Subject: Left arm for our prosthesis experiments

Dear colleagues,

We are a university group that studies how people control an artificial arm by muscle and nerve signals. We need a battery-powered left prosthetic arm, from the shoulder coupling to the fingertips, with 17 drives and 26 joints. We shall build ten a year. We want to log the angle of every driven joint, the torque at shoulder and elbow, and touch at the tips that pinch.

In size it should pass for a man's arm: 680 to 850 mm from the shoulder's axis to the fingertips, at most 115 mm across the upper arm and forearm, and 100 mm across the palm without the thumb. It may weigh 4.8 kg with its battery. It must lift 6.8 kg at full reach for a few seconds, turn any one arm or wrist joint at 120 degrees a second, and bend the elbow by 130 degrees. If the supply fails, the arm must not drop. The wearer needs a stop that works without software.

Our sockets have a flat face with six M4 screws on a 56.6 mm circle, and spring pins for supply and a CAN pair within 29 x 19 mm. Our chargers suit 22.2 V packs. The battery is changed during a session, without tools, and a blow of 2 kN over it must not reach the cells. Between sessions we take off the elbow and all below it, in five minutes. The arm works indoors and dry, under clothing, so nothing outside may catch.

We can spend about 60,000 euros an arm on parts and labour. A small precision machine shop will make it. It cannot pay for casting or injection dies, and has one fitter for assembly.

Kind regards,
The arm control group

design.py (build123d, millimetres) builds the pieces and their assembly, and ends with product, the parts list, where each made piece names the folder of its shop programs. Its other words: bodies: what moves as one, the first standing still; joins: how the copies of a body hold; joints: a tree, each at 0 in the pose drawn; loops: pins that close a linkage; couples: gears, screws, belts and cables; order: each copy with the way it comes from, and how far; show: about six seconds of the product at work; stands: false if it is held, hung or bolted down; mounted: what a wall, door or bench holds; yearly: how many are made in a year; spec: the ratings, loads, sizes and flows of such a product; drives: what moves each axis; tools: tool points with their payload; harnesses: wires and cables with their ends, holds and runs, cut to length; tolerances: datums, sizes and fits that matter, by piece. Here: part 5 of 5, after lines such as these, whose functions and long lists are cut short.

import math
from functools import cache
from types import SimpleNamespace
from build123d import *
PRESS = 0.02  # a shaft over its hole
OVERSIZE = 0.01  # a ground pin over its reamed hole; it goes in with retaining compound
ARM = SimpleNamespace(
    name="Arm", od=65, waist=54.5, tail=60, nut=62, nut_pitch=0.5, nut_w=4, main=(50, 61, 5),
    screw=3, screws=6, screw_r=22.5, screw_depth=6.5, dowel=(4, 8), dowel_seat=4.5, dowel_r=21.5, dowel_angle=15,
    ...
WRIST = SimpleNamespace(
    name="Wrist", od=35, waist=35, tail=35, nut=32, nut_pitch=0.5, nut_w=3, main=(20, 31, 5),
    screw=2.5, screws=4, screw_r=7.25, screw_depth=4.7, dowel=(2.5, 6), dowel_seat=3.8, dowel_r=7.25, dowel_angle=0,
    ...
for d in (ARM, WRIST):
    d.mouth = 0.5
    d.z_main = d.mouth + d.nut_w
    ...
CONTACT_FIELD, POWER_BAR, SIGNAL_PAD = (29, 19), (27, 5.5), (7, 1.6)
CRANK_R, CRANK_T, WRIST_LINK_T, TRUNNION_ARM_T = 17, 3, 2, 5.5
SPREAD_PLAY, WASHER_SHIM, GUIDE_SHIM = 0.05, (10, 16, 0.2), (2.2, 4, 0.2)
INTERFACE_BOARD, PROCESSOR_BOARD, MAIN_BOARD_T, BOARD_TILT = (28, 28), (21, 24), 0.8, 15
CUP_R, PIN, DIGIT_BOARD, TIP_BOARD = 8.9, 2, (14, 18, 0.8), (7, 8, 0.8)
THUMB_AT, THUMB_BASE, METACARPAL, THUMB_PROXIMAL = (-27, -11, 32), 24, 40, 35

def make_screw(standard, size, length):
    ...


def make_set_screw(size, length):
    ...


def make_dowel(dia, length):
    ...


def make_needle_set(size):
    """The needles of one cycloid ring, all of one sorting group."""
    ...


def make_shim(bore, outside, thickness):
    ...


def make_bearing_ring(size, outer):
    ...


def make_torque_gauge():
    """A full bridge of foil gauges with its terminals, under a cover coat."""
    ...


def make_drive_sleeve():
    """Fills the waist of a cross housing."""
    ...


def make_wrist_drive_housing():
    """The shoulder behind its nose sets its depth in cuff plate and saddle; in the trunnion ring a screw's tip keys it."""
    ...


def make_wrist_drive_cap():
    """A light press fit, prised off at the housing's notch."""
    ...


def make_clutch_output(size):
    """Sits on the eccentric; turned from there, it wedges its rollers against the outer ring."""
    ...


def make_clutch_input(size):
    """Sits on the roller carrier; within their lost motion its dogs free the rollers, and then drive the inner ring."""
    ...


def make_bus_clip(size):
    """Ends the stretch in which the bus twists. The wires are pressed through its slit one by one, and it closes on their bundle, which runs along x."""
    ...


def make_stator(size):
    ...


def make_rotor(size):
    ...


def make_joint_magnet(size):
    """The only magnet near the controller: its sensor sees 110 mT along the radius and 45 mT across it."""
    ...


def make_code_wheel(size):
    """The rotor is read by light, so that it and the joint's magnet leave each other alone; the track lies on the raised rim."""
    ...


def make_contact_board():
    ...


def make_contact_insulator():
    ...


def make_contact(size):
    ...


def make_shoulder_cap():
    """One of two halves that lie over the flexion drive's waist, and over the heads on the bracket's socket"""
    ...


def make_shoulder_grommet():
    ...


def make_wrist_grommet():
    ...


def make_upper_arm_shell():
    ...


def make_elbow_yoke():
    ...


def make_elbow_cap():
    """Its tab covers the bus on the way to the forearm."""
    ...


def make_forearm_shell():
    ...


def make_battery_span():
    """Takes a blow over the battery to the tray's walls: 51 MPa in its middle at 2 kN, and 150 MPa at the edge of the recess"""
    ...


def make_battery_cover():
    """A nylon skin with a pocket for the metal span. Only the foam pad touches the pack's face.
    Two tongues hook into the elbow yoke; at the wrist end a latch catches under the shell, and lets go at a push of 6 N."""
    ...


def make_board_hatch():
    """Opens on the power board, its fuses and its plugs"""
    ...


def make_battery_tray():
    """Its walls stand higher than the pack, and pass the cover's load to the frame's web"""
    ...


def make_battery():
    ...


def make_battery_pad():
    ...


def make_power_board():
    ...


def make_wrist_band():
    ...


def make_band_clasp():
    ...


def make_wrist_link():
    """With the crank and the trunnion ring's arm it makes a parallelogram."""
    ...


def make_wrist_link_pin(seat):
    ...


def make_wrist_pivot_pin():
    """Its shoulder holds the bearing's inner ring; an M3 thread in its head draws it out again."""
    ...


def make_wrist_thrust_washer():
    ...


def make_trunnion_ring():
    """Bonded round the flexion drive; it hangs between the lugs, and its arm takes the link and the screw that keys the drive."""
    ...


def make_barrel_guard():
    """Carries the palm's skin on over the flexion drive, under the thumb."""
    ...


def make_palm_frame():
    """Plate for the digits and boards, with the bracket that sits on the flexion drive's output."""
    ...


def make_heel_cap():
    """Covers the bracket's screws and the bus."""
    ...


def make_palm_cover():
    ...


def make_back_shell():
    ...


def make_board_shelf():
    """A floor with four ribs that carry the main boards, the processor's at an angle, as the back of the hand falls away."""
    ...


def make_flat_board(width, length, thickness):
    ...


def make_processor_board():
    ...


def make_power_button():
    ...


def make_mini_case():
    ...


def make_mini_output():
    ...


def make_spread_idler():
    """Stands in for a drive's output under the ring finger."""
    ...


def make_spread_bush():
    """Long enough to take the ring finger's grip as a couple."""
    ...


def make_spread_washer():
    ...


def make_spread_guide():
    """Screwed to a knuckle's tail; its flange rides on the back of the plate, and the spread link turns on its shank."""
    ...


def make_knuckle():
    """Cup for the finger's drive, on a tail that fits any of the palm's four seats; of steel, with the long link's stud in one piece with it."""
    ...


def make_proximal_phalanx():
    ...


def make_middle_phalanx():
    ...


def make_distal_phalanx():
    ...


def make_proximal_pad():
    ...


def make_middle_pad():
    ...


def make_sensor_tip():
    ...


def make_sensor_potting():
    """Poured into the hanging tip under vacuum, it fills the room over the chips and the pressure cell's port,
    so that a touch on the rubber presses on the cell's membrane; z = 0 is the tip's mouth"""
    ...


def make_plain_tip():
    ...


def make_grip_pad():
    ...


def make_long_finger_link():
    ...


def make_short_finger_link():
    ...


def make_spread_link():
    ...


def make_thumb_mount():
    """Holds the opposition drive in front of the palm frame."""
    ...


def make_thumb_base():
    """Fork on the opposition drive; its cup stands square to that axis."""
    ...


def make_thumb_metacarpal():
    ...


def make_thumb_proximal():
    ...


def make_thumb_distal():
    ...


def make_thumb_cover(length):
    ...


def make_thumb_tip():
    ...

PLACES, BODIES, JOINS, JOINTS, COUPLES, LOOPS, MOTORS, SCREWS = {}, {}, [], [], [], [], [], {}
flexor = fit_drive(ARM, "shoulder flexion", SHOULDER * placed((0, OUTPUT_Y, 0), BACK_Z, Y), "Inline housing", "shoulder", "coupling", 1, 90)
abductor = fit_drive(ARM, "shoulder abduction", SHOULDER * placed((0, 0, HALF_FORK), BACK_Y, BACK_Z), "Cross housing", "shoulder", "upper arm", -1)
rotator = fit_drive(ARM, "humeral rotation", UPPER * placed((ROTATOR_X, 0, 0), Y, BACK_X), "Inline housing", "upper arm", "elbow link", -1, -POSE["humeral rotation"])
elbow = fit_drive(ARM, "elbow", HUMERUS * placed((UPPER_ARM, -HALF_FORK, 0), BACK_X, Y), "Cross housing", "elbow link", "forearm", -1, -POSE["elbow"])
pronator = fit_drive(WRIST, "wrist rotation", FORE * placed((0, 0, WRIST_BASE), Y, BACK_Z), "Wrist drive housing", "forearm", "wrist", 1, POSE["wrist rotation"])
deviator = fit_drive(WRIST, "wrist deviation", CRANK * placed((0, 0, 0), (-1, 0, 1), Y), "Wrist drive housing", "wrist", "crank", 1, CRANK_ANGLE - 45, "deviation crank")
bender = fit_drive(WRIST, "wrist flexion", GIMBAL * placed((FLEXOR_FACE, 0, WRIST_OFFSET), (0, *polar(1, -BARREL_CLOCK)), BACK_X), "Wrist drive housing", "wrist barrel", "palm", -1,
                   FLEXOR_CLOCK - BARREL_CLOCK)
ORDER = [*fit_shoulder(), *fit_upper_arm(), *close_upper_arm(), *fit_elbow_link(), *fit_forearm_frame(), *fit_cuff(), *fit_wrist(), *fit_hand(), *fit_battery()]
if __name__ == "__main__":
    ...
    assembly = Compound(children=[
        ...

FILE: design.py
        *[place * make_wrist_drive_housing() for place in PLACES["Wrist drive housing"]],  # Wrist drive housing
        *[place * make_wrist_drive_cap() for place in PLACES["Wrist drive cap"]],  # Wrist drive cap
        *[place * make_elbow_yoke() for place in PLACES["Elbow yoke"]],  # Elbow yoke
        *[place * make_wrist_band() for place in PLACES["Wrist band"]],  # Wrist band
        *[place * make_band_clasp() for place in PLACES["Band clasp"]],  # Band clasp
        *[place * make_trunnion_ring() for place in PLACES["Trunnion ring"]],  # Trunnion ring
        *[place * make_thumb_mount() for place in PLACES["Thumb mount"]],  # Thumb mount
        *[place * make_thumb_base() for place in PLACES["Thumb base"]],  # Thumb base
        *[place * make_palm_frame() for place in PLACES["Palm frame"]],  # Palm frame
        *[place * make_elbow_cap() for place in PLACES["Elbow cap"]],  # Elbow cap
        *[place * make_knuckle() for place in PLACES["Knuckle"]],  # Knuckle
        *[place * make_proximal_phalanx() for place in PLACES["Proximal phalanx"]],  # Proximal phalanx
        *[place * make_middle_phalanx() for place in PLACES["Middle phalanx"]],  # Middle phalanx
        *[place * make_distal_phalanx() for place in PLACES["Distal phalanx"]],  # Distal phalanx
        *[place * make_thumb_metacarpal() for place in PLACES["Thumb metacarpal"]],  # Thumb metacarpal
        *[place * make_thumb_proximal() for place in PLACES["Thumb proximal"]],  # Thumb proximal
        *[place * make_thumb_distal() for place in PLACES["Thumb distal"]],  # Thumb distal
        *[place * make_wrist_link() for place in PLACES["Wrist link"]],  # Wrist link
        *[place * make_spread_idler() for place in PLACES["Spread idler"]],  # Spread idler
        *[place * make_wrist_link_pin(CRANK_T) for place in PLACES["Wrist link pin"]],  # Wrist link pin
        *[place * make_wrist_link_pin(TRUNNION_ARM_T) for place in PLACES["Trunnion link pin"]],  # Trunnion link pin
        *[place * make_wrist_pivot_pin() for place in PLACES["Wrist pivot pin"]],  # Wrist pivot pin
        *[place * make_wrist_thrust_washer() for place in PLACES["Wrist thrust washer"]],  # Wrist thrust washer
        *[place * make_spread_bush() for place in PLACES["Spread bush"]],  # Spread bush
        *[place * make_spread_washer() for place in PLACES["Spread washer"]],  # Spread washer
        *[place * make_spread_guide() for place in PLACES["Spread guide"]],  # Spread guide
        *[place * make_drive_sleeve() for place in PLACES["Drive sleeve"]],  # Drive sleeve
        *[place * make_upper_arm_shell() for place in PLACES["Upper arm shell"]],  # Upper arm shell
        *[place * make_forearm_shell() for place in PLACES["Forearm shell"]],  # Forearm shell
        *[place * make_battery_cover() for place in PLACES["Battery cover"]],  # Battery cover
        *[place * make_battery_span() for place in PLACES["Battery span"]],  # Battery span
        *[place * make_shoulder_cap() for place in PLACES["Shoulder cap"]],  # Shoulder cap
        *[place * make_board_hatch() for place in PLACES["Board hatch"]],  # Board hatch
        *[place * make_barrel_guard() for place in PLACES["Barrel guard"]],  # Barrel guard
        *[place * make_heel_cap() for place in PLACES["Heel cap"]],  # Heel cap
        *[place * make_palm_cover() for place in PLACES["Palm cover"]],  # Palm cover
        *[place * make_back_shell() for place in PLACES["Back shell"]],  # Back shell
        *[place * make_board_shelf() for place in PLACES["Board shelf"]],  # Board shelf
        *[place * make_proximal_pad() for place in PLACES["Proximal pad"]],  # Proximal pad
        *[place * make_middle_pad() for place in PLACES["Middle pad"]],  # Middle pad
        *[place * make_sensor_tip() for place in PLACES["Sensor tip"]],  # Sensor tip
        *[place * make_plain_tip() for place in PLACES["Plain tip"]],  # Plain tip
        *[place * make_thumb_tip() for place in PLACES["Thumb tip"]],  # Thumb tip
        *[place * make_battery_tray() for place in PLACES["Battery tray"]],  # Battery tray
        *[place * make_shoulder_grommet() for place in PLACES["Shoulder grommet"]],  # Shoulder grommet
        *[place * make_wrist_grommet() for place in PLACES["Wrist grommet"]],  # Wrist grommet
        *[place * make_bus_clip("Arm") for place in PLACES["Arm bus clip"]],  # Arm bus clip
        *[place * make_bus_clip("Wrist") for place in PLACES["Wrist bus clip"]],  # Wrist bus clip
        *[place * make_grip_pad() for place in PLACES["Grip pad"]],  # Grip pad
        *[place * make_contact_insulator() for place in PLACES["Contact insulator"]],  # Contact insulator
        *[place * make_contact_board() for place in PLACES["Contact board"]],  # Contact board
        *[place * make_power_board() for place in PLACES["Power board"]],  # Power board
        *[place * make_contact(POWER_BAR) for place in PLACES["Power contact"]],  # Power contact
        *[place * make_contact(SIGNAL_PAD) for place in PLACES["Signal contact"]],  # Signal contact
        *[place * make_long_finger_link() for place in PLACES["Long finger link"]],  # Long finger link
        *[place * make_short_finger_link() for place in PLACES["Short finger link"]],  # Short finger link
        *[place * make_spread_link() for place in PLACES["Spread link"]],  # Spread link
        *[place * make_thumb_cover(METACARPAL) for place in PLACES["Thumb metacarpal cover"]],  # Thumb metacarpal cover
        *[place * make_thumb_cover(THUMB_PROXIMAL) for place in PLACES["Thumb proximal cover"]],  # Thumb proximal cover
        *[place * make_flat_board(*DIGIT_BOARD) for place in PLACES["Digit controller"]],  # Digit controller
        *[place * make_flat_board(*TIP_BOARD) for place in PLACES["Fingertip board"]],  # Fingertip board
        *[place * make_flat_board(*INTERFACE_BOARD, MAIN_BOARD_T) for place in PLACES["Interface board"]],  # Interface board
        *[place * make_processor_board() for place in PLACES["Processor board"]],  # Processor board
        *[place * make_stator("Arm") for place in PLACES["Arm motor stator"]],  # Arm motor stator
        *[place * make_rotor("Arm") for place in PLACES["Arm motor rotor"]],  # Arm motor rotor
        *[place * make_dowel(ARM.axle + PRESS, ARM.axle_l) for place in PLACES["Arm roller axle"]],  # Arm roller axle
        *[place * make_dowel(ARM.pin + PRESS, ARM.pin_l) for place in PLACES["Arm output pin"]],  # Arm output pin
        *[place * make_needle_set("Arm") for place in PLACES["Arm needle set"]],  # Arm needle set
        *[place * make_code_wheel("Arm") for place in PLACES["Arm code wheel"]],  # Arm code wheel
        *[place * make_joint_magnet("Arm") for place in PLACES["Arm joint encoder magnet"]],  # Arm joint encoder magnet
        *[place * make_bearing_ring(ARM.journal, True) for place in PLACES["Arm shaft bearing outer ring"]],  # Arm shaft bearing outer ring
        *[place * make_bearing_ring(ARM.journal, False) for place in PLACES["Arm shaft bearing inner ring"]],  # Arm shaft bearing inner ring
        *[place * make_bearing_ring(ARM.journal, True) for place in PLACES["Arm pivot bearing outer ring"]],  # Arm pivot bearing outer ring
        *[place * make_bearing_ring(ARM.journal, False) for place in PLACES["Arm pivot bearing inner ring"]],  # Arm pivot bearing inner ring
        *[place * make_bearing_ring(ARM.cam, True) for place in PLACES["Arm cam bearing outer ring"]],  # Arm cam bearing outer ring
        *[place * make_bearing_ring(ARM.cam, False) for place in PLACES["Arm cam bearing inner ring"]],  # Arm cam bearing inner ring
        *[place * make_bearing_ring(ARM.main, True) for place in PLACES["Arm output bearing outer ring"]],  # Arm output bearing outer ring
        *[place * make_bearing_ring(ARM.main, False) for place in PLACES["Arm output bearing inner ring"]],  # Arm output bearing inner ring
        *[place * make_bearing_ring(ARM.diode, True) for place in PLACES["Arm clutch outer ring"]],  # Arm clutch outer ring
        *[place * make_clutch_output("Arm") for place in PLACES["Arm clutch inner ring"]],  # Arm clutch inner ring
        *[place * make_clutch_input("Arm") for place in PLACES["Arm clutch input hub"]],  # Arm clutch input hub
        *[place * make_stator("Wrist") for place in PLACES["Wrist motor stator"]],  # Wrist motor stator
        *[place * make_rotor("Wrist") for place in PLACES["Wrist motor rotor"]],  # Wrist motor rotor
        *[place * make_dowel(WRIST.axle + PRESS, WRIST.axle_l) for place in PLACES["Wrist roller axle"]],  # Wrist roller axle
        *[place * make_needle_set("Wrist") for place in PLACES["Wrist needle set"]],  # Wrist needle set
        *[place * make_code_wheel("Wrist") for place in PLACES["Wrist code wheel"]],  # Wrist code wheel
        *[place * make_joint_magnet("Wrist") for place in PLACES["Wrist joint encoder magnet"]],  # Wrist joint encoder magnet
        *[place * make_bearing_ring(WRIST.journal, True) for place in PLACES["Wrist shaft bearing outer ring"]],  # Wrist shaft bearing outer ring
        *[place * make_bearing_ring(WRIST.journal, False) for place in PLACES["Wrist shaft bearing inner ring"]],  # Wrist shaft bearing inner ring
        *[place * make_bearing_ring(WRIST.journal, True) for place in PLACES["Wrist pivot bearing outer ring"]],  # Wrist pivot bearing outer ring
        *[place * make_bearing_ring(WRIST.journal, False) for place in PLACES["Wrist pivot bearing inner ring"]],  # Wrist pivot bearing inner ring
        *[place * make_bearing_ring(WRIST.cam, True) for place in PLACES["Wrist cam bearing outer ring"]],  # Wrist cam bearing outer ring
        *[place * make_bearing_ring(WRIST.cam, False) for place in PLACES["Wrist cam bearing inner ring"]],  # Wrist cam bearing inner ring
        *[place * make_bearing_ring(WRIST.main, True) for place in PLACES["Wrist output bearing outer ring"]],  # Wrist output bearing outer ring
        *[place * make_bearing_ring(WRIST.main, False) for place in PLACES["Wrist output bearing inner ring"]],  # Wrist output bearing inner ring
        *[place * make_bearing_ring(WRIST.diode, True) for place in PLACES["Wrist clutch outer ring"]],  # Wrist clutch outer ring
        *[place * make_clutch_output("Wrist") for place in PLACES["Wrist clutch inner ring"]],  # Wrist clutch inner ring
        *[place * make_clutch_input("Wrist") for place in PLACES["Wrist clutch input hub"]],  # Wrist clutch input hub
        *[place * make_battery() for place in PLACES["Battery"]],  # Battery
        *[place * make_battery_pad() for place in PLACES["Battery pad"]],  # Battery pad
        *[place * make_power_button() for place in PLACES["Power button"]],  # Power button
        *[place * make_torque_gauge() for place in PLACES["Torque gauge"]],  # Torque gauge
        *[place * make_sensor_potting() for place in PLACES["Sensor potting"]],  # Sensor potting
        *[place * make_shim(*WASHER_SHIM) for place in PLACES["Washer shim"]],  # Washer shim
        *[place * make_shim(*GUIDE_SHIM) for place in PLACES["Guide shim"]],  # Guide shim
        *[place * make_mini_case() for place in PLACES["Finger drive case"]],  # Finger drive case
        *[place * make_mini_output() for place in PLACES["Finger drive output"]],  # Finger drive output
        *[place * make_mini_case() for place in PLACES["Planetary drive case"]],  # Planetary drive case
        *[place * make_mini_output() for place in PLACES["Planetary drive output"]],  # Planetary drive output
        *[place * make_screw("ISO7380", 2.5, 6) for place in PLACES["Button screw M2.5x6"]],  # Button screw M2.5x6
        *[place * make_screw("ISO7380", 3, 12) for place in PLACES["Button screw M3x12"]],  # Button screw M3x12
        *[place * make_screw("ISO7380", 3, 6) for place in PLACES["Button screw M3x6"]],  # Button screw M3x6
        *[place * make_screw("ISO4762", 2.5, 10) for place in PLACES["Cap screw M2.5x10"]],  # Cap screw M2.5x10
        *[place * make_screw("ISO4762", 2.5, 6) for place in PLACES["Cap screw M2.5x6"]],  # Cap screw M2.5x6
        *[place * make_screw("ISO4762", 2, 10) for place in PLACES["Cap screw M2x10"]],  # Cap screw M2x10
        *[place * make_screw("ISO4762", 2, 16) for place in PLACES["Cap screw M2x16"]],  # Cap screw M2x16
        *[place * make_screw("ISO4762", 2, 20) for place in PLACES["Cap screw M2x20"]],  # Cap screw M2x20
        *[place * make_screw("ISO4762", 3, 16) for place in PLACES["Cap screw M3x16"]],  # Cap screw M3x16
        *[place * make_screw("ISO4762", 3, 8) for place in PLACES["Cap screw M3x8"]],  # Cap screw M3x8
        *[place * make_screw("ISO4762", 4, 12) for place in PLACES["Cap screw M4x12"]],  # Cap screw M4x12
        *[place * make_screw("ISO10642", 2.5, 6) for place in PLACES["Countersunk screw M2.5x6"]],  # Countersunk screw M2.5x6
        *[place * make_screw("ISO10642", 2.5, 8) for place in PLACES["Countersunk screw M2.5x8"]],  # Countersunk screw M2.5x8
        *[place * make_screw("ISO10642", 2.5, 10) for place in PLACES["Countersunk screw M2.5x10"]],  # Countersunk screw M2.5x10
        *[place * make_screw("ISO10642", 2, 4) for place in PLACES["Countersunk screw M2x4"]],  # Countersunk screw M2x4
        *[place * make_screw("ISO10642", 2, 6) for place in PLACES["Countersunk screw M2x6"]],  # Countersunk screw M2x6
        *[place * make_screw("ISO10642", 3, 10) for place in PLACES["Countersunk screw M3x10"]],  # Countersunk screw M3x10
        *[place * make_screw("ISO10642", 3, 14) for place in PLACES["Countersunk screw M3x14"]],  # Countersunk screw M3x14
        *[place * make_screw("ISO10642", 3, 8) for place in PLACES["Countersunk screw M3x8"]],  # Countersunk screw M3x8
        *[place * make_screw("ISO10642", 4, 10) for place in PLACES["Countersunk screw M4x10"]],  # Countersunk screw M4x10
        *[place * make_screw("ISO10642", 4, 12) for place in PLACES["Countersunk screw M4x12"]],  # Countersunk screw M4x12
        *[place * make_screw("ISO10642", 4, 14) for place in PLACES["Countersunk screw M4x14"]],  # Countersunk screw M4x14
        *[place * make_dowel(2.5 + OVERSIZE, 6) for place in PLACES["Dowel 2.5x6"]],  # Dowel 2.5x6
        *[place * make_dowel(2 + OVERSIZE, 16) for place in PLACES["Dowel 2x16"]],  # Dowel 2x16
        *[place * make_dowel(2 + OVERSIZE, 18) for place in PLACES["Dowel 2x18"]],  # Dowel 2x18
        *[place * make_dowel(2 + OVERSIZE, 4) for place in PLACES["Dowel 2x4"]],  # Dowel 2x4
        *[place * make_dowel(2 + OVERSIZE, 5) for place in PLACES["Dowel 2x5"]],  # Dowel 2x5
        *[place * make_dowel(2 + OVERSIZE, 6) for place in PLACES["Dowel 2x6"]],  # Dowel 2x6
        *[place * make_dowel(2 + OVERSIZE, 8) for place in PLACES["Dowel 2x8"]],  # Dowel 2x8
        *[place * make_dowel(3 + OVERSIZE, 18) for place in PLACES["Dowel 3x18"]],  # Dowel 3x18
        *[place * make_dowel(4 + OVERSIZE, 8) for place in PLACES["Dowel 4x8"]],  # Dowel 4x8
        *[place * make_dowel(5 + OVERSIZE, 10) for place in PLACES["Dowel 5x10"]],  # Dowel 5x10
        *[place * make_screw("ISO7045", 1.6, 4) for place in PLACES["Pan screw M1.6x4"]],  # Pan screw M1.6x4
        *[place * make_screw("ISO7045", 2, 4) for place in PLACES["Pan screw M2x4"]],  # Pan screw M2x4
        *[place * make_screw("ISO7045", 2, 6) for place in PLACES["Pan screw M2x6"]],  # Pan screw M2x6
        *[place * make_screw("ISO7045", 2, 10) for place in PLACES["Pan screw M2x10"]],  # Pan screw M2x10
        *[place * make_set_screw(3, 3) for place in PLACES["Set screw M3x3"]],  # Set screw M3x3
    ])
